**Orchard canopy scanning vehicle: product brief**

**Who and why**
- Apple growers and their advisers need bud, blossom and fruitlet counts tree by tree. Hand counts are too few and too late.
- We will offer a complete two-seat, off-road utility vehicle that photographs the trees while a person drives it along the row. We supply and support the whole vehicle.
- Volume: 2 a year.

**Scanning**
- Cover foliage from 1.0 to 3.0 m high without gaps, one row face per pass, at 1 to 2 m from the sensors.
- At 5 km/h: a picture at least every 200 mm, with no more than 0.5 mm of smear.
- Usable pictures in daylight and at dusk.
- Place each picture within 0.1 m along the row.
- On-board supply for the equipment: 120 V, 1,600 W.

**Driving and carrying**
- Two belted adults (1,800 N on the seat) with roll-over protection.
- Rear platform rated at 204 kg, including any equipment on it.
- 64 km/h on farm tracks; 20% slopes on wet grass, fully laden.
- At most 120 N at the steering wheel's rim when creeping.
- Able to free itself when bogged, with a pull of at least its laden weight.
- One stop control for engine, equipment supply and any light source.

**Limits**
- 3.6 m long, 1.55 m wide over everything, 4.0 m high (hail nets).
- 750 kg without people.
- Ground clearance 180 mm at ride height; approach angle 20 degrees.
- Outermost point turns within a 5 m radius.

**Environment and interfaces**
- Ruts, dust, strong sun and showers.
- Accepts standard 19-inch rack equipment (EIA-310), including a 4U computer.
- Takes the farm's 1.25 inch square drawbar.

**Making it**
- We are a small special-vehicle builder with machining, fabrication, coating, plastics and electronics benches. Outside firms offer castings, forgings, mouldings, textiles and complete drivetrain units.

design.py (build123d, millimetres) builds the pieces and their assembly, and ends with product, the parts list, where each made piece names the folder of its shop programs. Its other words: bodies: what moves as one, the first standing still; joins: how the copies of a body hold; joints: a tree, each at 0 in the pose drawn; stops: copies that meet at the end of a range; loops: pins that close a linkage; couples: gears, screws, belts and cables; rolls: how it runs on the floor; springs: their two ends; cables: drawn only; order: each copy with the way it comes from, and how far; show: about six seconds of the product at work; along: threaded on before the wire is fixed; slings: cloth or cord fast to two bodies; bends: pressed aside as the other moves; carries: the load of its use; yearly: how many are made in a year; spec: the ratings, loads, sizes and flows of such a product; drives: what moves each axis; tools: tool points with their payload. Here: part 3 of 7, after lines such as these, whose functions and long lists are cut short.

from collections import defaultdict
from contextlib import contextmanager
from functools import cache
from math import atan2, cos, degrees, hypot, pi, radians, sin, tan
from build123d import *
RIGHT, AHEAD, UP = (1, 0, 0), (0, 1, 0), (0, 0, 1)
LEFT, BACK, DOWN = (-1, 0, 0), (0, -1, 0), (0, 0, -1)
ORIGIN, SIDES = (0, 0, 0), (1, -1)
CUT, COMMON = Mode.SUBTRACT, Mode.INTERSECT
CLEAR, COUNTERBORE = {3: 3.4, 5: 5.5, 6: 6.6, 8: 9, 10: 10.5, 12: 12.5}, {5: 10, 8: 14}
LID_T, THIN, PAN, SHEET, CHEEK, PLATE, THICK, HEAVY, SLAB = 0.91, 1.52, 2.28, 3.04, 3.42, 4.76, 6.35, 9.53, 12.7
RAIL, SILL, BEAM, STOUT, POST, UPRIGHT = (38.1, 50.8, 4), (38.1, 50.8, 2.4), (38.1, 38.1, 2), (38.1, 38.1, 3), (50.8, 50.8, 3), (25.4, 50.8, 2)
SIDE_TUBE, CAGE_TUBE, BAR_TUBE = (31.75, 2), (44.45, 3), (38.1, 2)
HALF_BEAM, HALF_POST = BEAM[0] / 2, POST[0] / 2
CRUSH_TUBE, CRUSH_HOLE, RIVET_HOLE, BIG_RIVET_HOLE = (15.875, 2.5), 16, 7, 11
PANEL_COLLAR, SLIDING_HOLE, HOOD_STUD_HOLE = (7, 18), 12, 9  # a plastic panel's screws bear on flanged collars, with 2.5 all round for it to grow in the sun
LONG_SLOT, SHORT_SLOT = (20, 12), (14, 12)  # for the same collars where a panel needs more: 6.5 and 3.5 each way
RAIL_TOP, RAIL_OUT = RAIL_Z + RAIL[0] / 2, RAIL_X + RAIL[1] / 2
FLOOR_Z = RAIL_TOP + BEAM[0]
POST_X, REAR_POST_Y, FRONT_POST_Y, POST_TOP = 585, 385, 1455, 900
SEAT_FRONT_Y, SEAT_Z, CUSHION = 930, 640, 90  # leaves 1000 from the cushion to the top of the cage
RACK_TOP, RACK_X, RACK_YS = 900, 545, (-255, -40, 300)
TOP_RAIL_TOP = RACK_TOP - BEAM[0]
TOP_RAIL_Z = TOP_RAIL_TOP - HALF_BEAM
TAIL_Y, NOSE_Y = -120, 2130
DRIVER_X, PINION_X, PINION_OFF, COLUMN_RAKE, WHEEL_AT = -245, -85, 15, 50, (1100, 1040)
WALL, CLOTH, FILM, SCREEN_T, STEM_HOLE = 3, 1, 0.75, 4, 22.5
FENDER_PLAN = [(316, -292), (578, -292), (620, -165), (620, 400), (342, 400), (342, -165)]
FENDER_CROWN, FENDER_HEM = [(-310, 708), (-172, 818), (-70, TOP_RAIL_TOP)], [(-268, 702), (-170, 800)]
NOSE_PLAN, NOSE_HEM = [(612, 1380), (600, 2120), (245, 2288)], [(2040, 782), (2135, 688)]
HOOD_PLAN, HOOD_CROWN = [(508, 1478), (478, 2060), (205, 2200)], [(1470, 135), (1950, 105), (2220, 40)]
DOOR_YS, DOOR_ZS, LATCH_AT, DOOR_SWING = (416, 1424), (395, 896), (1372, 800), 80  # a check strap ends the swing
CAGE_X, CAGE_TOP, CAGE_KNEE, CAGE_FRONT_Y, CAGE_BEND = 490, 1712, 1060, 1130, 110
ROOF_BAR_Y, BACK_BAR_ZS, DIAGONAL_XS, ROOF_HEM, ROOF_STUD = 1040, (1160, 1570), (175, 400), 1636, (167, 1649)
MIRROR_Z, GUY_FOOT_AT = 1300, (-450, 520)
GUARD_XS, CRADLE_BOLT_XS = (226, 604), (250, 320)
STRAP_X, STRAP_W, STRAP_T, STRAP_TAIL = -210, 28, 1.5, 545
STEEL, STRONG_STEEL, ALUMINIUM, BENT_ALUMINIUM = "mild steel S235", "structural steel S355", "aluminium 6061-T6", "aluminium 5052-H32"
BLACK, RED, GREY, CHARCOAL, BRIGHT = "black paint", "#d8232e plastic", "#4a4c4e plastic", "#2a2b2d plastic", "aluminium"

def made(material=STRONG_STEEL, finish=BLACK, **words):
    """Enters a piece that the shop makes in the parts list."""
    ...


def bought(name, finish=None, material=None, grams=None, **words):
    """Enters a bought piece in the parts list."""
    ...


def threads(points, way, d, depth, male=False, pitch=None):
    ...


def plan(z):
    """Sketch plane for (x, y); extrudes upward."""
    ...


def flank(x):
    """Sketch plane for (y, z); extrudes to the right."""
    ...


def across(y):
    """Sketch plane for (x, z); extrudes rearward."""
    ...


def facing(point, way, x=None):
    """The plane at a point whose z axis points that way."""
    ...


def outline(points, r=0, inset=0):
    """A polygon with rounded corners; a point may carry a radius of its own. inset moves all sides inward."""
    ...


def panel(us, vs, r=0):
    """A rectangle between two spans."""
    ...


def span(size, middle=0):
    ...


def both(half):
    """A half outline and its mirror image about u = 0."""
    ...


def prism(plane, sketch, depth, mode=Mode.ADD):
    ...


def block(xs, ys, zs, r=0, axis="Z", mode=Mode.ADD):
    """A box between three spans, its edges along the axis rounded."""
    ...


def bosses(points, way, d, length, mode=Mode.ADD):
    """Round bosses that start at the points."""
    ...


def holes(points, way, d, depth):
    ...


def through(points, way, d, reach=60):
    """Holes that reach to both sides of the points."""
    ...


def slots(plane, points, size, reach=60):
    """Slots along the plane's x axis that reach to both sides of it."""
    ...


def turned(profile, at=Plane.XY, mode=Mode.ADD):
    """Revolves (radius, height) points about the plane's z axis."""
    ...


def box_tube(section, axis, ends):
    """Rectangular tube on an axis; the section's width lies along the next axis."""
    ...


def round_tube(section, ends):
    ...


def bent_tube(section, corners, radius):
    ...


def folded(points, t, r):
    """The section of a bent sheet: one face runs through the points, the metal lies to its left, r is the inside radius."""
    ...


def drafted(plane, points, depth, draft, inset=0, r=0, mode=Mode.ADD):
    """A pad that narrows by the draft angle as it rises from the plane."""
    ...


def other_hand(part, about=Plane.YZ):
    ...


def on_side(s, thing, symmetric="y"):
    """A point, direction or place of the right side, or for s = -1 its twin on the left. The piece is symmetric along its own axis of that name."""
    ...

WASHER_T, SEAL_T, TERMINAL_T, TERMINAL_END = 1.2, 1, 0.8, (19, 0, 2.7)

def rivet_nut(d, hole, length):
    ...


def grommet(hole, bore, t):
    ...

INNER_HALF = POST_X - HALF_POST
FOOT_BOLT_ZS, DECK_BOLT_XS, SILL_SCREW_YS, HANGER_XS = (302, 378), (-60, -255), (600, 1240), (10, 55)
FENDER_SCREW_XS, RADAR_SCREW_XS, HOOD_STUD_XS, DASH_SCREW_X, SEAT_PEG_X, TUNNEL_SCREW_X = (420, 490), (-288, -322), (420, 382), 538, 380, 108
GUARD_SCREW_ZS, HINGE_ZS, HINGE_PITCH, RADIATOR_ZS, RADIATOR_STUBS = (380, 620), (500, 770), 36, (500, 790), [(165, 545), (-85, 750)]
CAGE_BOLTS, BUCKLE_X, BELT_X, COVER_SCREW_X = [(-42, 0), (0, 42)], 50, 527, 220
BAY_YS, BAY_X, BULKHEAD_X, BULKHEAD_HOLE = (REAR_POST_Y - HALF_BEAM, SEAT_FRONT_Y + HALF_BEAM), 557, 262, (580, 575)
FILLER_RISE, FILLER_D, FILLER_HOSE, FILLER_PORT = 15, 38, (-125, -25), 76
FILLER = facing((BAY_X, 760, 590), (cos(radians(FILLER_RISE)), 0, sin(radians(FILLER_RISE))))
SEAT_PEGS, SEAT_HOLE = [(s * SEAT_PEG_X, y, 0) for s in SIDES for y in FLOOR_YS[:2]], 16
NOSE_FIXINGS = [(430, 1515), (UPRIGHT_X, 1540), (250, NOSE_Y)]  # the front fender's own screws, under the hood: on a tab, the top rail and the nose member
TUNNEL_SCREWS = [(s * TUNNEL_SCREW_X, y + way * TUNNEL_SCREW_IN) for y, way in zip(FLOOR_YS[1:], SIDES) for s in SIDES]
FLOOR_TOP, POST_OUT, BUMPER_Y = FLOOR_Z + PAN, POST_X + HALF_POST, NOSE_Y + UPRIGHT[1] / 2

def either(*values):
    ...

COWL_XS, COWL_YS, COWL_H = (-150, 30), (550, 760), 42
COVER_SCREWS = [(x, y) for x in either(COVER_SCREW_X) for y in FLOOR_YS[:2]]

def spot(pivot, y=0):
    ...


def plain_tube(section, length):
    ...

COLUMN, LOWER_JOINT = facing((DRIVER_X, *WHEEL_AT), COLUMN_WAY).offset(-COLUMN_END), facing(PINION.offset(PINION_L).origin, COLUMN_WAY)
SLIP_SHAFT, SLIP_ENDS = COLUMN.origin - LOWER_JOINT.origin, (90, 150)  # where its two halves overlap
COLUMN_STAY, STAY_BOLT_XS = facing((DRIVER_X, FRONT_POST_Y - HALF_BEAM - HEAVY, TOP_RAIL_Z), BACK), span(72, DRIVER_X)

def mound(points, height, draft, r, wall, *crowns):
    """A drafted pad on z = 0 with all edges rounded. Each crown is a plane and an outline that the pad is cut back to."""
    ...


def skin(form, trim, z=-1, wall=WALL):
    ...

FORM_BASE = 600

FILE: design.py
@cache
def fender_form(wall):
    (y0, z0), (y1, z1), (_, top) = FENDER_CROWN
    base = z0 - 48
    slope = Plane((0, (y0 + y1) / 2, (z0 + z1) / 2), RIGHT, (0, z1 - z0, y0 - y1))
    with BuildPart() as form:
        crown = [(y0, -60), *[(y, z - base) for y, z in FENDER_CROWN], (420, top - base), (420, -60)]
        add(Pos(0, 0, base) * mound(FENDER_PLAN, 240, 4, 14, wall, (Plane.YZ, crown)))
        add(slope * mound([(368, 32), (540, 32), (548, -60), (390, -60)], 5, 62, 8, -wall), mode=CUT)
        prism(flank(270), outline([(-330, FORM_BASE), (-330, FENDER_HEM[0][1]), *FENDER_HEM, (420, FENDER_HEM[1][1]), (420, FORM_BASE)], inset=wall), 380)
    return form.part


TAIL_PLANE = Plane((0, *FENDER_HEM[0]), RIGHT, (0, -1, 1))
TAIL_SCREW, LAMP_V, LAMP_PAD, LAMP_STUD = (324, 118), 108, 14, 45


def fender_trim():
    return outline([(312, -296), (581, -296), (615, -165), (615, 352), (346, 352), (346, -130), (298, -150), (298, -250)], 14)


@made("ASA", RED)
def make_right_fender():
    with BuildPart() as fender:
        skin(fender_form, fender_trim(), FORM_BASE + 50)
        slots(plan(TOP_RAIL_TOP), [(x, y) for x in FENDER_SCREW_XS for y in RACK_YS[1:]], SHORT_SLOT, 6)
        through([TAIL_PLANE.from_local_coords(TAIL_SCREW)], TAIL_PLANE.z_dir, CLEAR[5], 6)
    return fender.part


@made("ASA", RED)
def make_left_fender():
    return other_hand(make_right_fender())


@cache
def tail_form(wall):
    with BuildPart() as form:
        block(span(720), (-30, 190), (-40, WALL - wall))
        add(mound(both([(262, 10), (232, 56)]), 10, 40, 8, wall))
        add(mound(both([(82, 16), (170, 158)]), LAMP_PAD, 40, 8, wall))
    return form.part


def tail_trim():
    return outline(both([(316, 3), (341, 133), (292, 133), (292, 166)]), 10)


@made("ASA", GREY)
def make_tail_panel():
    with BuildPart() as tail:
        skin(tail_form, tail_trim())
        through([(x, TAIL_SCREW[1]) for x in either(TAIL_SCREW[0])] + [(x, LAMP_V) for x in either(LAMP_STUD)], UP, CLEAR[5])
        through([(0, LAMP_V)], UP, CLEAR[12])
    return tail.part


TWO_STUDS = [(x, 0, 0) for x in either(LAMP_STUD)]


@bought("tail and brake lamp 12 V 5 W", "#a3141c plastic", "acrylic", 190, threads=threads(TWO_STUDS, DOWN, 5, 13, True))
def make_tail_lamp():
    with BuildPart() as lamp:
        drafted(plan(0), both([(48, -34), (98, 10), (94, 34)]), 20, 12, r=7)
        for v, half in ((-16, 46), (0, 62), (16, 78)):
            block(span(2 * half), span(3, v), (18.5, 20), mode=CUT)
        bosses(TWO_STUDS, DOWN, 5, 13)
    return lamp.part


@made("PP", CHARCOAL)
def make_wheel_guard():
    with BuildPart() as guard:
        prism(across(WALL / 2), outline([(235, 310), (POST_OUT, 310), (POST_OUT, TOP_RAIL_Z - 8), (190, TOP_RAIL_Z - 8), (190, 520)], 12), WALL)
        through([(POST_X, 0, z) for z in GUARD_SCREW_ZS], AHEAD, CLEAR[5])
        through([(BELT_X, 0, SEAT_Z - HALF_BEAM)], AHEAD, 26)
    return guard.part


NOSE_DRAFT, NOSE_BASE, NOSE_BACK, NOSE_TOP = 6, 620, 1438, TOP_RAIL_TOP + WALL
NOSE_SCREWS = [(s * x, y, NOSE_TOP) for s in SIDES for x, y in NOSE_FIXINGS]
HOOD_STUDS = [(s * x, y) for x, y in zip(HOOD_STUD_XS, (FRONT_POST_Y, NOSE_Y)) for s in SIDES]


def nose_face(a, b, share, z):
    """The plane of the nose's skirt between two corners of its plan."""
    along = (Vector(b) - Vector(a)).normalized()
    out = along.cross(Vector(UP))
    point = Vector(a) + (Vector(b) - Vector(a)) * share - out * (z - NOSE_BASE) * tan(radians(NOSE_DRAFT)) + (0, 0, z)
    return Plane(point, along, out + (0, 0, tan(radians(NOSE_DRAFT))))


LAMP_FOOT, GRILLE = nose_face(*NOSE_PLAN[1:], 0.7, 785), nose_face(NOSE_PLAN[2], (-NOSE_PLAN[2][0], NOSE_PLAN[2][1]), 0.5, 768)
GRILLE_SCREWS, AIR_HOLE = [(x, 48) for x in either(185)] + [(x, -52) for x in either(138)], 50
# Each headlamp looks straight ahead, dipped a little, from a wedge on the swept corner; three sprung screws aim it by 3 degrees each way
LAMP_OUTLINE, LAMP_DIP, LAMP_REACH, LAMP_SEAT_SCREWS, BULB_AT = both([(66, -42), (82, 40)]), 1, 52, [(u, -15) for u in either(50)], (0, 5)
AIM_SCREWS, AIM_GAP, AIM_POCKET, AIM_HEAD, INSERT = [(58, 20), (-58, 20), (0, -30)], 8, 8, 12, (6, 8)
AIM_SPRING = (10, 1.2, 5, 6)  # diameter, wire, active coils, preload: 32 N each
LAMP_SEAT = facing(LAMP_FOOT.origin + (0, LAMP_REACH, 0), (0, 1, -tan(radians(LAMP_DIP))), LEFT)


@cache
def nose_form(wall):
    with BuildPart() as form:
        add(Pos(0, 0, NOSE_BASE) * mound(both(NOSE_PLAN), NOSE_TOP - NOSE_BASE, NOSE_DRAFT, 24, wall))
        prism(flank(-650), outline([(1360, FORM_BASE - 50), (1360, NOSE_HEM[0][1]), *NOSE_HEM, (2330, NOSE_HEM[-1][1]), (2330, FORM_BASE - 50)], inset=wall), 1300)
    return form.part


def nose_trim():
    with BuildSketch() as trim:
        add(outline(both([(545, NOSE_BACK), (545, 1500), (613, 1500), (603, 2122), (246, 2292)]), 14))
        add(panel(span(680), (1580, 2108), 40), mode=CUT)
    return trim.sketch

@made("ASA", CHARCOAL)
def make_front_fender():
    with BuildPart() as nose:
        skin(nose_form, nose_trim(), FORM_BASE)
        through([(*p, NOSE_TOP) for p in HOOD_STUDS], UP, HOOD_STUD_HOLE, 6)
        through(NOSE_SCREWS, UP, SLIDING_HOLE, 6)
        through([FENDER_TIE.from_local_coords(TIE_SCREW[:2])], UP, CLEAR[5], 6)
        through([GRILLE.from_local_coords(p) for p in GRILLE_SCREWS], GRILLE.z_dir, CLEAR[5], 6)
        through([GRILLE.from_local_coords((u, v)) for u in either(31, 93) for v in either(28)], GRILLE.z_dir, AIR_HOLE, 6)
        for s in SIDES:
            foot = on_side(s, LAMP_FOOT, "x")
            through([foot.origin], foot.z_dir, STEM_HOLE, 6)
            through([foot.from_local_coords(p) for p in LAMP_SEAT_SCREWS], foot.z_dir, CLEAR[5], 6)
    return nose.part


@made("ABS", "black plastic")
def make_grille():
    with BuildPart() as grille:
        prism(plan(0), outline(both([(150, -68), (215, 66)]), 14), WALL)
        for v in range(-44, 45, 22):
            block(span(280 + 0.7 * v), span(14, v), (0, WALL), 6, mode=CUT)
        through(GRILLE_SCREWS, UP, CLEAR[5])
    return grille.part


PANEL_THREAD = threads([ORIGIN], DOWN, 22, 16, True, 1.5)


@bought("headlamp 12 V 35 W for three aiming screws M5", "#d9dcdf plastic", "PC", 380)
def make_headlamp():
    with BuildPart() as lamp:
        drafted(plan(0), LAMP_OUTLINE, 22, 12, r=22)
        turned([(0, -16), (11, -16), (11, 20), (29, 20), (23, 28), (0, 32)], facing(BULB_AT, UP))
        through(AIM_SCREWS, UP, CLEAR[6])
        holes(AIM_SCREWS, UP, AIM_SPRING[0] + 1, AIM_POCKET)
        holes([(*p, AIM_HEAD) for p in AIM_SCREWS], UP, 11, 20)
    return lamp.part


@made("ASA", CHARCOAL)
def make_right_lamp_seat():
    foot = Plane(LAMP_SEAT.location.inverse() * LAMP_FOOT.location)
    with BuildPart() as seat:
        prism(plan(-2 * LAMP_REACH), outline(LAMP_OUTLINE, 22), 2 * LAMP_REACH)
        split(bisect_by=foot, keep=Keep.TOP)
        block(span(64), span(44, BULB_AT[1]), (-2 * LAMP_REACH, 0), 12, mode=CUT)
        holes(AIM_SCREWS, DOWN, INSERT[0], 2 * INSERT[1])
        holes([foot.from_local_coords(p) for p in LAMP_SEAT_SCREWS], foot.z_dir, INSERT[0], INSERT[1] + 2)
    return seat.part


@made("ASA", CHARCOAL)
def make_left_lamp_seat():
    return other_hand(make_right_lamp_seat())


@bought("INSERT M5x8")
def make_threaded_insert():
    with BuildPart() as insert:
        round_tube((INSERT[0], 0.5), (-INSERT[1], 0))
    return insert.part


@made("stainless steel 304", "stainless steel")
def make_aim_spring():
    return plain_tube(AIM_SPRING[:2], AIM_GAP + AIM_POCKET)


@cache
def hood_form(wall):
    def crown(lift):
        return Plane.YZ, [(HOOD_CROWN[0][0], -80), *[(y, z + lift) for y, z in HOOD_CROWN], (HOOD_CROWN[-1][0], -80)]
    with BuildPart() as form:
        block(span(1160), (1410, 2260), (-70, WALL - wall))
        add(mound(both(HOOD_PLAN), 170, 16, 22, wall, crown(0), (Plane.XZ, both([(600, -80), (600, 45), (240, 150)]))))
        add(mound(both([(270, 1520), (190, 2140)]), 180, 30, 26, wall, crown(14)))
    return form.part


def hood_trim():
    return outline(both([(519, NOSE_BACK), (490, 2102), (212, 2238)]), 24)


@made("ASA", RED)
def make_hood():
    with BuildPart() as hood:
        skin(hood_form, hood_trim())
        through(HOOD_STUDS, UP, HOOD_STUD_HOLE, 6)
    return hood.part


CROSS_PIN, CAM_DEPTH = (2.5, 8.4), 6  # of a quarter-turn fastener


@bought("quarter-turn socket 11 x 16, riveted in flush, with sprung cam and detent", "zinc steel", "steel", 6)
def make_hood_socket():  # its cam is drawn flat
    with BuildPart() as socket_:
        add(rivet_nut(5.2, BIG_RIVET_HOLE, 16))
        holes([(0, 0, -CAM_DEPTH)], DOWN, HOOD_STUD_HOLE + 0.2, 16)
        block(span(CROSS_PIN[0] + 0.3), span(CROSS_PIN[1] + 0.3), (-CAM_DEPTH, 0), mode=CUT)
    return socket_.part


@bought("quarter-turn wing stud 5 with washer 20, grip 6", BLACK, "steel", 12)
def make_hood_stud():  # frees the hood without a tool
    pin = -2 * WALL - CAM_DEPTH - CROSS_PIN[0] / 2
    with BuildPart() as stud:
        turned([(0, pin - 4), (1.5, pin - 4), (2.5, pin - 3), (2.5, 0), (10, 0), (10, 1.5), (5, 3), (0, 3)])
        prism(across(1.5), outline(both([(5, 2), (13, 8, 3), (13, 16, 3)])), 3)
        bosses([(-CROSS_PIN[1] / 2, 0, pin)], RIGHT, *CROSS_PIN)
    return stud.part


FIREWALL_Y, PEDAL_BOX_AT, PEDAL_BOLTS = FRONT_POST_Y + HALF_POST, (-300, 650), [(x, z) for x in either(75) for z in either(32)]
PEDAL_Y, LOOM_Z, FIREWALL_HOLE, SHELF_H = FIREWALL_Y - THICK, 780, 36, 52
TUNNEL_YS, SHELF_YS = (SEAT_FRONT_Y + 3, FRONT_POST_Y + 7), (SEAT_FRONT_Y + 7, FRONT_POST_Y + 4)
TUNNEL = (40, 100, 92)  # half width at the top, height, half width at the floor


@made("steel DC01")
def make_firewall():
    column = LOWER_JOINT.origin + SLIP_SHAFT * ((FIREWALL_Y - LOWER_JOINT.origin.Y) / SLIP_SHAFT.Y)
    with BuildPart() as wall:
        prism(across(THIN), outline(both([(TUNNEL[0], FLOOR_TOP + TUNNEL[1]), (TUNNEL[2], FLOOR_Z - 20), (POST_OUT, FLOOR_Z - 20), (POST_OUT, 818)]), 6), THIN)
        through([(x, 0, z) for x in either(POST_X) for z in GUARD_SCREW_ZS], AHEAD, CLEAR[5])
        through([(PEDAL_BOX_AT[0] + x, 0, PEDAL_BOX_AT[1] + z) for x, z in PEDAL_BOLTS], AHEAD, CLEAR[6])
        through([spot(PEDAL_BOX_AT), (0, 0, LOOM_Z)], AHEAD, FIREWALL_HOLE)
        through([(column.X, 0, column.Z)], AHEAD, 50)
    return wall.part


@made("steel DC01")
def make_tunnel():
    (top, high, foot), brim = TUNNEL, TUNNEL_SCREW_X + 12
    with BuildPart() as tunnel:
        prism(across(TUNNEL_YS[1]), folded([(-brim, 0), (-foot, 0), (-top, high), (top, high), (foot, 0), (brim, 0)], THIN, THIN), TUNNEL_YS[1] - TUNNEL_YS[0])
        through(TUNNEL_SCREWS, UP, CLEAR[5])
    return tunnel.part


@made("steel DC01")
def make_tunnel_shelf():  # keeps hoses and cables off the propeller shaft
    top, high, foot = TUNNEL
    with BuildPart() as shelf:
        block(span(round(2 * (foot - (foot - top) * (SHELF_H + THIN) / high), 1)), SHELF_YS, (SHELF_H, SHELF_H + THIN), 2)
    return shelf.part


@bought("edge trim clip for 1.5 sheet, 112 long", "black rubber", "rubber EPDM", 4)
def make_edge_trim():
    with BuildPart() as trim:
        block(span(112), (-8, 2), span(THIN + 2), 1.2, "X")
        block(span(112), (-8, 0), span(THIN - 0.2), mode=CUT)
    return trim.part


@bought("cable grommet 36 x 30", "black rubber", "rubber EPDM", 5)
def make_firewall_grommet():
    return grommet(FIREWALL_HOLE, 30, THIN)


@made()
def make_pedal_plate():  # leads the foot's force into the two cross members
    with BuildPart() as plate:
        block(span(220), (0, THICK), (RAIL_TOP + 6 - PEDAL_BOX_AT[1], TOP_RAIL_TOP - 4 - PEDAL_BOX_AT[1]), 8, "Y")
        through([spot(p) for p in PEDAL_BOLTS], AHEAD, CLEAR[6])
        through([(x - PEDAL_BOX_AT[0], 0, TOP_RAIL_Z - PEDAL_BOX_AT[1]) for x in STAY_BOLT_XS], AHEAD, CLEAR[10])
        through([ORIGIN], AHEAD, FIREWALL_HOLE)
    return plate.part


# Parking brake and drive selector, about their pivot
HAND_LEVER, LEVER_AT, LEVER_BRACKET_X, LEVER_W, LEVER_SWING = "hand lever with ratchet brake and release button, 35 degrees for 25 of cable", Vector(0, 1040, SEAT_Z - 47), 55, 24, 35
LEVER_BOLTS = [(0, -32, z) for z in either(18)]


@made()
def make_lever_bracket():
    face, under = SEAT_FRONT_Y + HALF_BEAM - LEVER_AT.Y, SEAT_Z - BEAM[0] - LEVER_AT.Z
    with BuildPart() as bracket:
        prism(flank(-THICK / 2), outline([(face - 32, under), (face - 32, -12, 8), (face, -34, 12), (-16, -34, 10), (-16, 34, 10), (face, 40), (face, under)]), THICK)
        through(LEVER_BOLTS, RIGHT, CLEAR[8])
    return bracket.part


@bought(HAND_LEVER, BLACK, "steel", 380)
def make_lever_base():
    with BuildPart() as base:
        block(span(LEVER_W), (-46, 20), span(60), 10, "X")
        block(span(8.2), (-19, 20), span(60), mode=CUT)
        bosses([(-LEVER_W / 2, 0, 0)], RIGHT, 10, LEVER_W)
        through(LEVER_BOLTS, RIGHT, CLEAR[8])
    return base.part


@bought(HAND_LEVER, BLACK, "steel", 360)
def make_hand_lever():
    with BuildPart() as lever:
        prism(flank(-4), outline([(-15, -15, 13), (120, -10), (120, 10), (-15, 15, 13)]), 8)
        turned([(0, 110), (14, 110, 3), (14, 220, 5), (6, 220), (6, 230, 2), (0, 230)], facing(ORIGIN, AHEAD))
        through([ORIGIN], RIGHT, 10.1)
    return lever.part


@made("steel DC01")
def make_kick_panel():
    with BuildPart() as kick:
        prism(across(THIN), outline(both([(TUNNEL[0] + 4, FLOOR_TOP + TUNNEL[1] + 4), (TUNNEL[2] + 4, FLOOR_TOP + 4), (INNER_HALF - 2, FLOOR_TOP + 4), (INNER_HALF - 2, SEAT_Z - 2)]), 6), THIN)
        through([(x, 0, SEAT_Z - HALF_BEAM) for x in either(DASH_SCREW_X, TUNNEL_SCREW_X)], AHEAD, CLEAR[5])
        for x in either(LEVER_BRACKET_X - 9):
            block(span(32, x), (0, THIN), (LEVER_AT.Z - 42, SEAT_Z + 10), 6, "Y", CUT)
    return kick.part


PEDAL_BOX, PEDAL_PIVOT = "pedal box with tandem brake master cylinder, twin reservoir, throttle sensor, return springs and stops", Vector(0, -45, 20)
PEDAL_CRANK, BRAKE_PORT_YS = 100, (60, 105)  # the pads lie under the driver's right foot; one port for each circuit


@bought(PEDAL_BOX, BLACK, "steel", 1700)
def make_pedal_box():
    with BuildPart() as box:
        block(span(180), (-4, 0), span(96), 10, "Y")
        block(span(56), (-62, 0), (-20, 38), 8, "X")
        bosses([PEDAL_PIVOT - (60, 0, 0)], RIGHT, 14, 120)
        bosses([ORIGIN], AHEAD, 32, BRAKE_PORT_YS[1] + 20)
        holes([(0, y, 6) for y in BRAKE_PORT_YS], UP, 10, 12)
        through([(x, 0, z) for x, z in PEDAL_BOLTS], AHEAD, CLEAR[6], 5)
    return box.part


@bought(PEDAL_BOX, "white plastic", "PP", 180)
def make_brake_reservoir():
    with BuildPart() as tank:
        block(span(44), (BRAKE_PORT_YS[0] - 22, BRAKE_PORT_YS[1] + 50), (16, 70), 8)
        bosses([(0, y, 6) for y in BRAKE_PORT_YS], UP, 10.04, 10)
        bosses([(0, BRAKE_PORT_YS[1] + 28, 70)], UP, 38, 14)
    return tank.part


@bought(PEDAL_BOX, BLACK, "steel", 560)
def make_pedal():
    with BuildPart() as pedal:
        prism(across(20), folded([(-4, 14), (-4, -62), (PEDAL_CRANK - 4, -175), (PEDAL_CRANK - 4, -230)], 8, 12), 100)
        prism(flank(-4), outline([(-14, 14, 10), (14, 14, 10), (4, -130), (-52, -222), (-64, -214), (-16, -124)]), 2 * PEDAL_CRANK, COMMON)
        prism(flank(PEDAL_CRANK - 28), outline([(-44, -180), (-52, -176), (-82, -236), (-74, -240)]), 56)
        through([ORIGIN], RIGHT, 14.1)
    return pedal.part


DASH, DASH_DEPTH = Plane((0, FRONT_POST_Y - HALF_BEAM - THICK, TOP_RAIL_Z), RIGHT, BACK), 62
DASH_SCREW_VS = (-34, 150)
STOP_BUTTON_AT, STROBE_SWITCH_AT, KEY_AT, DISPLAY_AT, METER_AT = (-20, 20), (45, 20), (-400, 20), (190, 60), (-222, 95)


@cache
def dash_form(wall):
    with BuildPart() as form:
        block(span(1160), (-90, 210), (-60, WALL - wall))
        add(mound(both([(520, -42), (520, 130), (440, 172)]), DASH_DEPTH, 14, 18, wall))
    return form.part


def dash_trim():
    half, (u0, u1) = DASH_SCREW_X + 14, span(36, COLUMN_STAY.origin.X)
    return outline([(-half, -50), (u0, -50), (u0, 18), (u1, 18), (u1, -50), (half, -50), (half, 180), (-half, 180)], 10)


@made("ASA", CHARCOAL)
def make_dash():
    with BuildPart() as dash:
        skin(dash_form, dash_trim())
        slots(plan(0), [(x, v) for x in either(DASH_SCREW_X) for v in DASH_SCREW_VS], SHORT_SLOT)
        through([(u + x, v) for u, v in (DISPLAY_AT, METER_AT) for x in either(LAMP_STUD)], UP, CLEAR[5], 80)
        through([STOP_BUTTON_AT, STROBE_SWITCH_AT, KEY_AT, DISPLAY_AT, METER_AT], UP, STEM_HOLE, 80)
    return dash.part


@made()
def make_dash_stay():
    with BuildPart() as stay:
        block(span(28), (DASH_SCREW_VS[0] - 14, DASH_SCREW_VS[1] + 14), (-THICK, 0), 10)
        through([(0, v) for v in DASH_SCREW_VS], UP, 5)
    return stay.part


@bought("latching emergency stop button 22 mm, three NC contacts", "red plastic", "PA6", 45, threads=PANEL_THREAD)
def make_stop_button():
    with BuildPart() as button:
        turned([(0, -40), (10, -40), (10, -16), (11, -16), (11, 0), (16, 0), (16, 10), (10, 10), (10, 20), (20, 20), (18, 30), (0, 33)])
    return button.part


@bought("ignition key switch 22 mm, 12 V", "black plastic", "PA6", 40, threads=PANEL_THREAD)
def make_key_switch():
    with BuildPart() as switch:
        turned([(0, -40), (10, -40), (10, -16), (11, -16), (11, 0), (16, 0), (14, 6), (0, 6)])
        block(span(4), span(22), (6, 32), 5, "X")
    return switch.part


@bought("two-position selector switch 22 mm, one NO contact with gold points", "black plastic", "PA6", 35, threads=PANEL_THREAD)
def make_strobe_switch():  # pauses the strobes while engine and generator run on
    with BuildPart() as switch:
        turned([(0, -40), (10, -40), (10, -16), (11, -16), (11, 0), (16, 0), (15, 12), (0, 12)])
        block(span(8), span(28), (12, 26), 3)
    return switch.part


def instrument(width, height):
    with BuildPart() as unit:
        block(span(width), span(height), (0, 26), 10)
        block(span(width - 24), span(height - 24), (25, 26), mode=CUT)
        bosses(TWO_STUDS, DOWN, 5, 13)
    return unit.part


@bought("sealed touch display 8 inch, 24 V 12 W", "black plastic", "ABS", 750, threads=threads(TWO_STUDS, DOWN, 5, 13, True))
def make_display():
    return instrument(210, 135)


@bought("speed and gear meter with shift switches, 12 V", "black plastic", "ABS", 260, threads=threads(TWO_STUDS, DOWN, 5, 13, True))
def make_meter():
    return instrument(140, 70)


@bought("bench cushion, vinyl over foam on a moulded base", "#232324 plastic", "PP", 7500)
def make_bench():  # its base leaves an air gap over the engine cover
    back, face = REAR_POST_Y - 11, BELT_FOOT.Y
    with BuildPart() as bench:
        prism(flank(-550), outline([(back, LID_T), (SEAT_FRONT_Y + 45, LID_T), (SEAT_FRONT_Y + 55, CUSHION + 25, 45), (560, CUSHION, 300), (REAR_POST_Y + 40, CUSHION, 20), (REAR_POST_Y + 30, 25), (back, 25)]), 1100)
        block(span(1040), (face + 20, SEAT_FRONT_Y - 30), (0, 14), 40, mode=CUT)
        block((COWL_XS[0] - 10, COWL_XS[1] + 10), (COWL_YS[0] - 10, COWL_YS[1] + 10), (0, COWL_H + 10), 10, mode=CUT)
        for x, width, length in ((BUCKLE_X, 58, 176), (BELT_X, 70, 80)):
            for s in SIDES:
                block(span(width, s * x), (back - 10, face + length), (0, 2 * CUSHION), 8, mode=CUT)
        holes(COVER_SCREWS, UP, 14, 5)
        holes(SEAT_PEGS, UP, 24, 2)
        for peg in SEAT_PEGS:
            turned([(0, 2), (6, 2), (6, -5), (6.8, -6), (6.8, -9), (4, -20), (0, -20)], Plane(peg))
    return bench.part


@bought("seat peg grommet 16 x 12", "black rubber", "rubber EPDM", 2)
def make_seat_grommet():
    return grommet(SEAT_HOLE, 12, STOUT[2])


BACKREST_SCREWS = [(x, REAR_POST_Y + BAR_TUBE[0] / 2, BACK_BAR_ZS[0]) for x in either(90, 400)]


@bought("bench backrest, vinyl over foam on a moulded base", "#232324 plastic", "PP", 5000, threads=threads(BACKREST_SCREWS, AHEAD, 6, 20))
def make_backrest():
    y = BACKREST_SCREWS[0][1]
    with BuildPart() as back:
        prism(flank(-470), outline([(y, 795), (y + 110, 795, 40), (y + 65, 1290, 40), (y, 1290, 10)]), 940)
        holes(BACKREST_SCREWS, AHEAD, 6, 20)
    return back.part


SKIN_X, HINGE_PIN = POST_OUT + WALL, (POST_OUT + 14, 408)
DOOR_LEAF_Y, HINGE_SCREW_ZS = DOOR_YS[0] + 16, [z + dz for z in HINGE_ZS for dz in span(HINGE_PITCH)]
SURROUND_SCREWS = [(FRONT_POST_Y, z) for z in HINGE_SCREW_ZS] + [(y, FLOOR_Z - HALF_BEAM) for y in SILL_SCREW_YS]  # those away from the hinges
DOOR_TUBE, DOOR_FRAME_YS, DOOR_FRAME_ZS, STILE_Y = (25.4, 25.4, 2), (420, 1392), (470, 854), 460
DOOR_TUBE_X, DOOR_BULGE = SKIN_X - SHEET - DOOR_TUBE[0] / 2, 16
FILLER_REACH = SKIN_X + DOOR_BULGE + 1 - BAY_X
LATCH_FLATS, LATCH_SQUARE, LATCH_STEM, LATCH_CASE = 20, 8, 8, (-58, -WALL - SHEET)  # cut-out 22.5 by 20.2, square 8
BOLT_DEPTH, BOLT_PLAY, BOLT_THROW, LATCH_TURN = 20, 0.8, 15, 60
# The door's frame is a closed ring of tube. The skin is fixed at the hinges, and can grow under its other screws and the latch nut
FRONT_STILE_Y, FRONT_STILE_FOOT, DOOR_RAIL_Z = 1303, 436, DOOR_FRAME_ZS[1] - DOOR_TUBE[0] / 2
LATCH_COLLAR, LATCH_SLOT = (22.2, 26, 50), (39, 31)  # the collar's bore, sleeve and flange; the skin's opening round it
LOW_RAIL = (Vector(DOOR_TUBE_X, STILE_Y + DOOR_TUBE[0] / 2, 494), Vector(DOOR_TUBE_X, FRONT_STILE_Y - DOOR_TUBE[0] / 2, 452))
LOW_RAIL_RUN = LOW_RAIL[1] - LOW_RAIL[0]
LOW_RAIL_FALL = degrees(atan2(-LOW_RAIL_RUN.Z, LOW_RAIL_RUN.Y))
DOOR_BOSS, DOOR_BOSS_YS, DOOR_EDGE_SCREWS = (19.05, SHEET + DOOR_BULGE - WALL), (600, 880, 1160), [(LATCH_AT[0], z) for z in (462, 575, 690)]
DOOR_BOSSES = [(y, z) for y in DOOR_BOSS_YS for z in (DOOR_RAIL_Z, round(LOW_RAIL[0].Z - (y - LOW_RAIL[0].Y) * tan(radians(LOW_RAIL_FALL))))]
# The check strap hangs in a loop between a lug on the bottom rail and one on the seat post; taut, it pulls 230 from the hinge
CHECK_LUG, CHECK_W, CHECK_END, CHECK_BEND, CHECK_Z = 15, 25, 3, 14, 488
CHECK_EYES = [Vector(DOOR_TUBE_X - DOOR_TUBE[0] / 2 - CHECK_LUG, y, CHECK_Z) for y in (640, SEAT_FRONT_Y - HALF_BEAM - CHECK_LUG)]
CHECK_LENGTH = ((CHECK_EYES[0] - HINGE_PIN).rotate(Axis.Z, -DOOR_SWING) - (CHECK_EYES[1] - HINGE_PIN)).length


@made("ASA", CHARCOAL)
def make_door_surround():
    y0, y1, low = REAR_POST_Y - HALF_POST - WALL, FIREWALL_Y + THIN, RAIL_TOP
    with BuildPart() as surround:
        prism(flank(-WALL / 2), outline([(y0, POST_TOP), (y0, low, 30), (y1, low, 30), (y1, POST_TOP), (DOOR_YS[1] - 26, POST_TOP), (DOOR_YS[1] - 26, DOOR_ZS[0] + 14, 60),
                                        (820, DOOR_ZS[0] + 14, 60), (DOOR_YS[0] - 2, 455, 10), (DOOR_YS[0] - 2, POST_TOP)]), WALL)
        through([(0, REAR_POST_Y, z) for z in HINGE_SCREW_ZS], RIGHT, CLEAR[5])
        slots(flank(0), SURROUND_SCREWS, LONG_SLOT)
        block(span(WALL), (LATCH_AT[0], LATCH_AT[0] + 44), span(30, LATCH_AT[1]), 3, "X", CUT)
    return surround.part


@cache
def door_form(wall):
    (y0, y1), (z0, z1) = DOOR_YS, DOOR_ZS
    with BuildPart() as form:
        block((y0 - 30, y1 + 30), (z0 - 30, z1 + 30), (-40, WALL - wall))
        add(mound([(y0 + 45, z0 + 75), (830, z0 + 18), (y1 - 130, z0 + 18), (y1 - 85, z0 + 140), (y1 - 85, z1 - 16), (y0 + 45, z1 - 16)], DOOR_BULGE, 35, 10, wall))
        add(mound([(y0 + 90, z1 - 130), (y1 - 260, z1 - 250), (y1 - 120, z1 - 160), (y1 - 120, z1 - 52), (y0 + 90, z1 - 52)], 25, 45, 10, wall))
    return form.part


def door_trim(filler_port):
    (y0, y1), (z0, z1) = DOOR_YS, DOOR_ZS
    with BuildSketch() as trim:
        add(outline([(y0, z0 + 50), (820, z0), (y1, z0, 60), (y1, z1), (y0, z1)], 14))
        if filler_port:
            with Locations((FILLER.origin.Y, round(FILLER.origin.Z + FILLER_REACH * tan(radians(FILLER_RISE))))):
                Circle(FILLER_PORT / 2 + 4, mode=CUT)
    return trim.sketch


def door_skin(filler_port):
    with BuildPart() as door:
        skin(door_form, door_trim(filler_port))
        through([(DOOR_LEAF_Y, z + dz) for z in HINGE_ZS for dz in span(HINGE_PITCH)], UP, CLEAR[5])
        slots(plan(0), DOOR_BOSSES + DOOR_EDGE_SCREWS, LONG_SLOT)
        slots(plan(0), [LATCH_AT], LATCH_SLOT)
    return door.part


@made("ASA", CHARCOAL)
def make_right_door():
    return door_skin(True)


@made("ASA", CHARCOAL)
def make_left_door():
    return other_hand(door_skin(False))


HINGE, LATCH = "offset door hinge 60, opening 180 degrees", "slam latch with inside lever, rack and pinion, and a sprung bolt with two catches"


def hinge_leaf(x, y, knuckles, bore):
    """About the pin: the leaf lies on x and has its screws at y."""
    with BuildPart() as leaf:
        block((x, x + 4), (y / abs(y) * 8, y + y / abs(y) * 10), span(60))
        for zs in knuckles:
            prism(plan(zs[0]), outline([(x, y / abs(y) * 8), (x, y / abs(y) * 14), (x + 4, y / abs(y) * 14), (3, 0), (-4, 0)]), zs[1] - zs[0])
            bosses([(0, 0, zs[0])], UP, 13, zs[1] - zs[0])
        bosses([(0, 0, -30)], UP, bore or 6, 60, CUT if bore else Mode.ADD)
        through([(x, y, z) for z in span(HINGE_PITCH)], RIGHT, CLEAR[5])
    return leaf.part


@bought(HINGE, BLACK, "steel", 85)
def make_hinge_post_leaf():
    return hinge_leaf(SKIN_X - HINGE_PIN[0], REAR_POST_Y - HINGE_PIN[1], [(-30, -12), (12, 30)], None)


@bought(HINGE, BLACK, "steel", 65)
def make_hinge_door_leaf():
    return hinge_leaf(SKIN_X + WALL - HINGE_PIN[0], DOOR_LEAF_Y - HINGE_PIN[1], [(-11.9, 11.9)], 6.1)


@bought(LATCH, BLACK, "steel", 260, threads=threads([(0, 0, -WALL)], UP, 22, WALL + LATCH_STEM, True, 1.5))
def make_latch_body():
    """z points out of the door, x forward."""
    with BuildPart() as body:
        round_tube((22, None), (LATCH_CASE[1], LATCH_STEM))
        block(span(22), span(LATCH_FLATS), (LATCH_CASE[1], LATCH_STEM), mode=COMMON)
        block((-50, 18), span(40), LATCH_CASE, 4)
        block((-16 - BOLT_THROW, -8), span(28.2), (-55.1, 0.1 - BOLT_DEPTH), mode=CUT)
        block((-8, 18), span(22.2), (-55.1, 0.1 - BOLT_DEPTH), mode=CUT)
        through([ORIGIN], UP, 12.1)
    return body.part


@bought(LATCH, "zinc steel", "steel", 150)
def make_latch_bolt():  # the inner catch holds a door that is only half shut
    with BuildPart() as bolt:
        prism(across(11), outline([(-8, -BOLT_DEPTH), (40, -BOLT_DEPTH), (40, -21), (28, -35), (28, -41), (40, -41), (40, -42), (28, -55), (-8, -55)]), 22)
        block((-16, -8), span(28), (-55, -BOLT_DEPTH))
        block((-7, 7 + BOLT_THROW), span(12.2), (-55, -BOLT_DEPTH), 4, mode=CUT)
    return bolt.part


@bought(LATCH, BLACK, "steel", 110, threads=threads([(0, 0, LATCH_STEM + 8)], DOWN, 5, 13))
def make_latch_lever():
    back = LATCH_CASE[0] - 0.1
    with BuildPart() as lever:
        prism(plan(back - 8), outline([(14, -14, 12), (14, 14, 12), (-120, 8, 6), (-120, -8, 6)]), 8)
        round_tube((12, None), (back, LATCH_STEM + 0.1))
        block(span(LATCH_SQUARE), span(LATCH_SQUARE), (LATCH_STEM, LATCH_STEM + 8), 1)
        holes([(0, 0, LATCH_STEM + 8)], DOWN, 5, 13)
    return lever.part


@bought("wing handle 54 for a square spindle 8", BLACK, "zinc", 35)
def make_latch_handle():
    with BuildPart() as handle:
        round_tube((20, None), (-7.9, 3))
        block(span(54), span(8), (-5, 7), 3)
        block(span(LATCH_SQUARE + 0.1), span(LATCH_SQUARE + 0.1), (-8, 0), 0.5, mode=CUT)
        holes([(0, 0, 3)], UP, 11, 4)
        through([ORIGIN], UP, CLEAR[5])
    return handle.part


@made(ALUMINIUM, "black anodised")
def make_latch_collar():  # keeps the latch nut from pinching the skin
    bore, sleeve, flange = (d / 2 for d in LATCH_COLLAR)
    with BuildPart() as collar:
        turned([(bore, -WALL), (sleeve, -WALL), (sleeve, 0), (flange, 0), (flange, WASHER_T), (bore, WASHER_T)])
    return collar.part


@made()
def make_latch_keeper():
    post = FRONT_POST_Y - HALF_POST
    with BuildPart() as keeper:
        prism(flank(-PLATE / 2), outline([(y, LATCH_AT[1] + z, r) for y, z, r in ((post, -32, 0), (post, 32, 0), (post - 28, 18, 10), (post - 28, -18, 10))]), PLATE)
    return keeper.part


@made()
def make_hinge_plate():
    with BuildPart() as plate:
        block(span(SHEET), (DOOR_FRAME_YS[0], STILE_Y + 18), DOOR_FRAME_ZS, 8, "X")
        through([(0, DOOR_LEAF_Y, z) for z in HINGE_SCREW_ZS], RIGHT, CLEAR[5])
    return plate.part


@made()
def make_latch_plate():
    y0, y1, top = FRONT_STILE_Y - 6, DOOR_FRAME_YS[1], DOOR_FRAME_ZS[1]
    with BuildPart() as plate:
        prism(flank(-SHEET / 2), outline([(y0, FRONT_STILE_FOOT), (y1, FRONT_STILE_FOOT, 26), (y1, top), (y0, top)], 8), SHEET)
        through([(0, *p) for p in DOOR_EDGE_SCREWS], RIGHT, CLEAR[5])
        with BuildSketch(flank(-SHEET / 2)), Locations(LATCH_AT):
            Circle(STEM_HOLE / 2)
            Rectangle(2 * STEM_HOLE, LATCH_FLATS + 0.2, mode=COMMON)
        extrude(amount=SHEET, mode=CUT)
    return plate.part


@made()
def make_door_rail():
    with BuildPart() as rail:
        box_tube(DOOR_TUBE, "Y", (STILE_Y - 20, DOOR_FRAME_YS[1] - 8))
    return rail.part


@made()
def make_door_stile():
    with BuildPart() as stile:
        box_tube(DOOR_TUBE, "Z", (DOOR_FRAME_ZS[0] + 8, DOOR_FRAME_ZS[1] - DOOR_TUBE[0]))
    return stile.part


@made()
def make_front_door_stile():
    with BuildPart() as stile:
        box_tube(DOOR_TUBE, "Z", (FRONT_STILE_FOOT, DOOR_FRAME_ZS[1] - DOOR_TUBE[0]))
    return stile.part


@made()
def make_bottom_door_rail():  # it falls toward the front, and is mitred to the two stiles
    with BuildPart() as rail:
        box_tube(DOOR_TUBE, "Y", (-5, LOW_RAIL_RUN.length + 5))
        for y, keep in ((0, Keep.TOP), (LOW_RAIL_RUN.length, Keep.BOTTOM)):
            split(bisect_by=facing((0, y, 0), (0, 1, tan(radians(LOW_RAIL_FALL)))), keep=keep)
    return rail.part


@made()
def make_door_boss():  # reaches from a rail to the bulge of the skin
    with BuildPart() as boss:
        bosses([ORIGIN], UP, *DOOR_BOSS)
        through([ORIGIN], UP, 5)
    return boss.part


@made()
def make_check_lug():
    with BuildPart() as lug:
        prism(plan(-PLATE), outline(both([(9, CHECK_LUG), (9, -10, 6)])), PLATE)
        through([ORIGIN], UP, 6)
    return lug.part


@bought(f"door check strap, webbing 25 with two steel eyelets {CHECK_LENGTH:.0f} apart, 4 kN", "black fabric", "fabric", 30)
def make_check_strap():
    half = (CHECK_EYES[1].Y - CHECK_EYES[0].Y) / 2
    sag, fall = CHECK_LENGTH / 2 - half + (4 - pi) * (CHECK_BEND + STRAP_T / 2), half - 2 * CHECK_BEND
    with BuildPart() as strap:
        prism(flank(-CHECK_W / 2), folded([(-half - 12, 0), (-fall, 0), (-fall, -sag), (fall, -sag), (fall, 0), (half + 12, 0)], STRAP_T, CHECK_BEND), CHECK_W)
        bosses([(0, y) for y in either(half)], UP, 18, CHECK_END)
        through([(0, y) for y in either(half)], UP, CLEAR[6])
    return strap.part


# ---------------------------------------------------------------- roll cage and soft cab

CAGE_R, BAR_R = CAGE_TUBE[0] / 2, BAR_TUBE[0] / 2
HOOP = [Vector(p) for p in ((POST_X, REAR_POST_Y, POST_TOP), (POST_X, REAR_POST_Y, CAGE_KNEE), (CAGE_X, REAR_POST_Y, CAGE_TOP),
                            (CAGE_X, CAGE_FRONT_Y, CAGE_TOP), (POST_X, FRONT_POST_Y, CAGE_KNEE), (POST_X, FRONT_POST_Y, POST_TOP))]
CAB_BACK = REAR_POST_Y - CAGE_R
SIDE_WAY, SCREEN_WAY = Vector(AHEAD).cross(HOOP[2] - HOOP[1]).normalized(), (HOOP[3] - HOOP[4]).cross(Vector(RIGHT)).normalized()
CAB_SIDE, SCREEN = Plane(HOOP[1] + SIDE_WAY * CAGE_R, AHEAD, SIDE_WAY), Plane(Vector(0, FRONT_POST_Y, CAGE_KNEE) + SCREEN_WAY * CAGE_R, LEFT, SCREEN_WAY)


def pillar(z, front=False):
    """The middle of the right rear or front pillar at a height."""
    low, high = (HOOP[4], HOOP[3]) if front else (HOOP[1], HOOP[2])
    return low + (high - low) * ((z - low.Z) / (high.Z - low.Z))


SIDE_STUDS = [pillar(z, front) for z in (1110, 1500) for front in (False, True)]
BACK_STUDS, SCREEN_STUDS = [pillar(z) for z in (1230, 1420)], [pillar(z, True) for z in (1160, 1560)]
HOOP_STUDS, MIRROR_AT = ((SIDE_STUDS, SIDE_WAY), (BACK_STUDS, BACK), (SCREEN_STUDS, SCREEN_WAY)), pillar(MIRROR_Z, True)
SHOULDER_AT, BELT_BOSS_D = pillar(1460), 19.05
PILLAR_WAY = (HOOP[2] - HOOP[1]).normalized()
REAR_BAR_AT, REAR_BAR_RUN = HOOP[2] + (Vector(AHEAD) - PILLAR_WAY) * CAGE_BEND * (1 - cos(radians(45))), PILLAR_WAY + AHEAD  # in the hoop's rear bend, behind the heads


@made()
def make_right_hoop():
    with BuildPart() as hoop:
        bent_tube(CAGE_TUBE, HOOP, CAGE_BEND)
        for points, way in HOOP_STUDS:
            holes(points, way, RIVET_HOLE, CAGE_TUBE[0])
        through([MIRROR_AT], SIDE_WAY, CLEAR[8])
        through([SHOULDER_AT], AHEAD, BELT_BOSS_D)
    return hoop.part


@made()
def make_left_hoop():
    return other_hand(make_right_hoop())


def cage_bar(half, lean=0):
    """A bar along z between the hoops, which run along its y axis."""
    round_tube(BAR_TUBE, span(2 * round(half) - 10))
    for s in SIDES:
        through([(0, 0, s * half)], (0, 1, -s * lean), CAGE_TUBE[0])


CAGE_LEAN = (POST_X - CAGE_X) / (CAGE_TOP - CAGE_KNEE)


@made()
def make_roof_bar():
    with BuildPart() as bar:
        cage_bar(CAGE_X)
    return bar.part


@made()
def make_rear_roof_bar():  # its straight notches stand off a little, as the hoops curve here
    with BuildPart() as bar:
        cage_bar(REAR_BAR_AT.X - 0.7, -REAR_BAR_RUN.X / hypot(REAR_BAR_RUN.Y, REAR_BAR_RUN.Z))
    return bar.part


@made()
def make_backrest_bar():
    with BuildPart() as bar:
        cage_bar(pillar(BACK_BAR_ZS[0]).X, CAGE_LEAN)
        holes([(0, 0, x) for x, _, _ in BACKREST_SCREWS], RIGHT, CLEAR[6], BAR_TUBE[0])
        holes([(0, 0, x) for x, _, _ in BACKREST_SCREWS], LEFT, CLEAR[12], BAR_TUBE[0])
    return bar.part


@made()
def make_headrest_bar():
    with BuildPart() as bar:
        cage_bar(pillar(BACK_BAR_ZS[1]).X, CAGE_LEAN)
    return bar.part


DIAGONAL = Vector(DIAGONAL_XS[1] - DIAGONAL_XS[0], 0, BACK_BAR_ZS[1] - BACK_BAR_ZS[0])

@made()
def make_cage_diagonal():
    with BuildPart() as tube:
        round_tube(SIDE_TUBE, (0, DIAGONAL.length))
        through([ORIGIN, (0, 0, DIAGONAL.length)], (DIAGONAL.Z, 0, DIAGONAL.X), BAR_TUBE[0])
    return tube.part


HEADREST_X, HEADREST_Y = -DRIVER_X, REAR_POST_Y - BAR_R
HEADREST_SCREWS = [(x, 0, 1612) for x in either(50)]


@made()
def make_headrest_plate():
    with BuildPart() as plate:
        block(span(210), (-SHEET, 0), (1540, 1664), 24, "Y")
        through(HEADREST_SCREWS + [(x, 0, ROOF_STUD[1]) for x in either(HEADREST_X - ROOF_STUD[0])], AHEAD, CLEAR[5])
    return plate.part


@bought("headrest pad 200 x 130", "#232324 plastic", "PP", 450)
def make_headrest():
    with BuildPart() as pad:
        block(span(200), (0, 85), (1505, 1635), 30, "Y")
        block(span(200), (0, BAR_TUBE[0] + 2), (1500, 1595), mode=CUT)
        through(HEADREST_SCREWS, AHEAD, CLEAR[5])
        holes(HEADREST_SCREWS, AHEAD, 13, 4)
        holes([(x, 9, z) for x, _, z in HEADREST_SCREWS], AHEAD, 16, 80)
    return pad.part


BELT_FOOT, BELT_HEAD = Vector(BELT_X, REAR_POST_Y + HALF_BEAM, SEAT_Z - HALF_BEAM), SHOULDER_AT + (0, HALF_POST, 0)  # the lap belt rises at 37 degrees
BELT, BELT_W, ANCHOR_T, BUCKLE_RISE = facing(BELT_FOOT, (BELT_HEAD.X - BELT_X, 0, BELT_HEAD.Z - BELT_FOOT.Z)), 46, 3, 40


@made()
def make_belt_boss():  # welded to both walls of the hoop
    with BuildPart() as boss:
        round_tube((BELT_BOSS_D, None), (-CAGE_R, HALF_POST))
        holes([(0, 0, HALF_POST)], DOWN, 10, 30)
    return boss.part


@bought("three-point seat belt with retractor and lap end on one plate, guide and tongue", "#232324 plastic", "PA6", 1100)
def make_seat_belt():
    _, off, top = BELT.to_local_coords(BELT_HEAD)
    with BuildPart() as belt:
        block(span(32), (0, ANCHOR_T), (-16, 90), 14, "Y")
        block(span(BELT_W + 12), (0, 72), (66, 148), 20, "X")
        block(span(BELT_W), (off + 4, off + 4 + STRAP_T), (120, top - 55))
        block(span(32), (off, off + ANCHOR_T), (top - 60, top + 16), 14, "Y")
        block(span(BELT_W + 8), (off, off + 10), (top - 72, top - 45), 10, "Y")
        block(span(BELT_W + 16), (off, off + 10), (top - 190, top - 160), 8, "Y")
        block(span(24), (off + 7, off + 10), (top - 232, top - 180), 8, "Y")
        through([ORIGIN, (0, 0, top)], AHEAD, CLEAR[10])
    return belt.part


@bought("seat belt buckle on a cranked steel stalk", "#232324 plastic", "steel", 320)
def make_belt_buckle():
    stalk = Pos(0, 0, 22) * Rot(BUCKLE_RISE, 0, 0)
    with BuildPart() as buckle:
        prism(flank(-15), folded([tuple((stalk * Pos(0, 140)).position)[1:], (0, 22), (0, -15)], ANCHOR_T, 6), 30)
        prism(Plane(stalk).offset(-15), panel(span(46), (120, 200), 8), 28)
        prism(Plane(stalk).offset(-3), panel(span(26), (170, 200)), 4, CUT)
        through([ORIGIN], AHEAD, CLEAR[10], 10)
    return buckle.part


GUY_PAD_TOP = CAGE_TOP + CAGE_R


@made()
def make_guy_pad():  # its long edge is welded to the left hoop
    edge = (CAGE_R ** 2 - (CAGE_R - THICK) ** 2) ** 0.5 - CAGE_X - GUY_FOOT_AT[0]
    with BuildPart() as pad:
        prism(plan(-THICK), outline([(edge, -25), (16, -16), (16, 16), (edge, 45)], 4), THICK)
        through([ORIGIN], UP, CLEAR[8])
    return pad.part


@cache
def roof_form(wall):
    """The roof lies over the hoops and the curtains; two low mounds puff it up."""
    r, low = CAGE_R + 2 * CLOTH, ROOF_HEM - 40
    with BuildPart() as form:
        prism(flank(-600), outline([(REAR_POST_Y, low), (REAR_POST_Y, CAGE_TOP - 32), (REAR_POST_Y + 50, CAGE_TOP - CLOTH), (CAGE_FRONT_Y + 6, CAGE_TOP - CLOTH), (pillar(low, True).Y + 6, low)]), 1200)
        prism(across(1500), outline(both([(pillar(low).X, low), (CAGE_X, CAGE_TOP)])), 1300, COMMON)
        offset(amount=r - wall)
        block(span(1160), (310, 1270), (low - 40, low + 10 - wall))
        for s in SIDES:
            add(Pos(0, 0, CAGE_TOP + CAGE_R) * mound([(s * 70, 455), (s * 415, 455), (s * 415, 1110), (s * 70, 1110)], 24, 72, 30, wall) & (Pos(0, 780, CAGE_TOP + 60) * Box(900, 700, 100, mode=Mode.PRIVATE)))
    return form.part


GUY_FOOT = Vector(*GUY_FOOT_AT, CAGE_TOP + CAGE_R + CLOTH)
SOFT = "#3a3d3c fabric"


@made("fabric", SOFT)
def make_roof():
    with BuildPart() as roof:
        skin(roof_form, panel(span(1200), (300, 1300)), ROOF_HEM, CLOTH)
        through([(x, CAB_BACK, ROOF_STUD[1]) for x in either(ROOF_STUD[0])], AHEAD, CLEAR[5], 6)
        through([GUY_FOOT], UP, CLEAR[8], 6)
    return roof.part


def back_window(inset):
    return outline(both([(490, 1190), (462, ROOF_HEM - 14)]), 40, inset)


@made("fabric", SOFT)
def make_back_curtain():
    with BuildPart() as curtain:
        prism(plan(0), outline(both([(POST_X + CAGE_R, POST_TOP + 4), (POST_X + CAGE_R, CAGE_KNEE), (pillar(ROOF_HEM - 6).X + CAGE_R, ROOF_HEM - 6), (CAGE_X, ROOF_HEM - 2), (CAGE_X, ROOF_HEM + 30)])), CLOTH)
        prism(plan(0), back_window(0), CLOTH, CUT)
        through([(s * x, z) for s in SIDES for x, z in [ROOF_STUD, *((p.X, p.Z) for p in BACK_STUDS)]], UP, CLEAR[5])
    return curtain.part


def film(sketch, t=FILM):
    with BuildPart() as pane:
        prism(plan(-t / 2), sketch, t)
    return pane.part


@made("PVC", "clear")
def make_back_window():  # soft clear film
    return film(back_window(-12))


@bought("coil zip 10 x 440", "#b9bcbd plastic", "fabric", 9)
def make_window_zip():
    with BuildPart() as zip_:
        block(span(10), (-440, 0), (0, 0.6))
        block(span(5), (-440, 0), (0, 2))
        block(span(8), (-26, -4), (0, 5), 2)
    return zip_.part


ROOF_STRAP_XS = (-440, 0, 440)


@bought("hook-and-loop strap 25", "black fabric", "fabric", 5)
def make_roof_strap():  # sewn under the roof, it ties its front to the roof bar
    with BuildPart() as strap:
        bosses([(-12.5, 0, 0)], RIGHT, BAR_TUBE[0] + 2 * STRAP_T, 25)
        block(span(25), span(50), (CAGE_R - 2, CAGE_R))
        through([ORIGIN], RIGHT, BAR_TUBE[0])
    return strap.part


def on_cab_side(point, ahead=0):
    local = CAB_SIDE.to_local_coords(point)
    return local.X + ahead, local.Y


# The doorway in the side curtain: its distance from the rear and the front pillar, and its top
DOORWAY, BOW_TUBE, BOW_BEND, BOW_INSET, CANVAS_GAP, WINDOW_INSET, WINDOW_SILL = (95, 75, 1612), (19.05, 2), 60, 25, 0.5, 50, 975
BOW_OFF = SIDE_WAY * (CAGE_R + CLOTH + CANVAS_GAP - BOW_TUBE[0] / 2)


def doorway(inset, low):
    rear, front, top = DOORWAY[0] + inset, -DOORWAY[1] - inset, DOORWAY[2] - inset
    return outline([on_cab_side(pillar(low), rear), on_cab_side(pillar(low), FRONT_POST_Y - REAR_POST_Y + front), on_cab_side(HOOP[4], front),
                    on_cab_side(pillar(top, True), front), on_cab_side(pillar(top), rear)], 30)


def on_bow(z, front=False):
    return pillar(z, front) + BOW_OFF + (0, -DOORWAY[1] - BOW_INSET if front else DOORWAY[0] + BOW_INSET, 0)


BOW_KNEES = [on_bow(CAGE_KNEE + (POST_X + BOW_OFF.X - DOOR_TUBE_X) / CAGE_LEAN, front) for front in (False, True)]
BOW_FEET = [Vector(p.X, p.Y, DOOR_FRAME_ZS[1]) for p in BOW_KNEES]
BOW = [BOW_FEET[0], BOW_KNEES[0], *(on_bow(DOORWAY[2] - BOW_INSET, front) for front in (False, True)), BOW_KNEES[1], BOW_FEET[1]]
BOW_SCREWS = [on_bow(z, front) for z in (1130, 1490) for front in (False, True)]


@made()
def make_right_door_bow():
    with BuildPart() as bow:
        bent_tube(BOW_TUBE, BOW, BOW_BEND)
        through(BOW_SCREWS, SIDE_WAY, CLEAR[5], 15)
    return bow.part


@made()
def make_left_door_bow():
    return other_hand(make_right_door_bow())


@made("fabric", SOFT)
def make_door_canvas():
    with BuildPart() as canvas:
        prism(plan(-CLOTH / 2), doorway(-15, POST_TOP + 4), CLOTH)
        prism(plan(-CLOTH), doorway(WINDOW_INSET, WINDOW_SILL), 2 * CLOTH, CUT)
        through([on_cab_side(p) for p in BOW_SCREWS], UP, CLEAR[5])
    return canvas.part


@made("fabric", SOFT)
def make_side_curtain():
    hem, top, length = POST_TOP + 4, ROOF_HEM + 30, FRONT_POST_Y - REAR_POST_Y
    with BuildPart() as curtain:
        prism(plan(-CLOTH / 2), outline([on_cab_side(pillar(hem), -CAGE_R), on_cab_side(pillar(hem), length + 18), on_cab_side(HOOP[4], 18), on_cab_side(pillar(ROOF_HEM - 10, True), 18),
                                        on_cab_side(pillar(ROOF_HEM - 6, True)), on_cab_side(pillar(top, True)), on_cab_side(pillar(top)), on_cab_side(pillar(ROOF_HEM - 6)),
                                        on_cab_side(pillar(ROOF_HEM - 10), -CAGE_R)]), CLOTH)
        prism(plan(-CLOTH), doorway(0, POST_TOP - 50), 2 * CLOTH, CUT)
        through([on_cab_side(p) for p in SIDE_STUDS], UP, CLEAR[5])
        through([on_cab_side(MIRROR_AT)], UP, CLEAR[8])
    return curtain.part


@made("PVC", "clear")
def make_side_window():  # soft clear film
    return film(doorway(WINDOW_INSET - 12, WINDOW_SILL - 12))


# Where the larger conduit runs down the windscreen and along the front fender; the smaller one lies inboard of it
CONDUIT_PITCH, CONDUIT_LIFT, TIE_SCREW = 44, 6, (0, 15, 4)
SCREEN_RUN = [pillar(z, True) + SCREEN_WAY * (CAGE_R + SCREEN_T) - (16, 0, 0) for z in (1520, 1060)]
FENDER_RUN = [Vector(578, 1600, NOSE_TOP), Vector(560, 2090, NOSE_TOP)]
SCREEN_TIE, FENDER_TIE = (Plane((a + b) / 2 - (CONDUIT_PITCH / 2, 0, 0), (b - a).cross(way), way) for (a, b), way in ((SCREEN_RUN, SCREEN_WAY), (FENDER_RUN, Vector(UP))))


def screen_outline():
    edge = ((CAGE_KNEE - 30, 18, 20), (ROOF_HEM - 40, 18, 10), (ROOF_HEM - 18, 0, 10), (ROOF_HEM + 10, 0, 20))
    return outline(both([(*tuple(SCREEN.to_local_coords(pillar(z, True) + (beyond, 0, 0)))[:2], r) for z, beyond, r in edge]))


@made("PC", "clear")
def make_windscreen():
    """The wide holes let it grow in the sun."""
    with BuildPart() as screen:
        prism(plan(0), screen_outline(), SCREEN_T)
        through([SCREEN.to_local_coords(on_side(s, p)) for s in SIDES for p in SCREEN_STUDS], UP, SLIDING_HOLE)
        through([SCREEN.to_local_coords(SCREEN_TIE.from_local_coords(TIE_SCREW))], UP, CLEAR[5])
    return screen.part


MIRROR_STUD = threads([(0, 0, -40)], DOWN, 8, 18, True)


@bought("right side mirror 105 x 190, stud M8", "black plastic", "ABS", 420, threads=MIRROR_STUD)
def make_right_mirror():
    """z points out of the pillar, x forward."""
    head = Plane((0, 12, 68), (0, -CAGE_LEAN, 1), RIGHT)
    with BuildPart() as glass:
        drafted(head, both([(52, -95), (52, 95)]), 30, 18, r=26)
        turned([(0, -58), (4, -58), (4, 0), (13, 0), (13, 12), (0, 14)])
        bosses([(0, 0, 8)], (20, 0, 26), 11, 30)
        prism(head, panel(span(92), span(178), 21), 3, CUT)
    return glass.part


@bought("left side mirror 105 x 190, stud M8", "black plastic", "ABS", 420, threads=MIRROR_STUD)
def make_left_mirror():
    return other_hand(make_right_mirror())


# ---------------------------------------------------------------- deck, case and generator

DECK_TOP = RACK_TOP + SHEET
DECK_BOLTS = [(x, y) for x in DECK_BOLT_XS for y in RACK_YS[::2]]
GUARD_BAR_XS, LASHING_Y = (GUARD_XS[0] + HALF_BEAM, GUARD_XS[1] - HALF_BEAM), 10
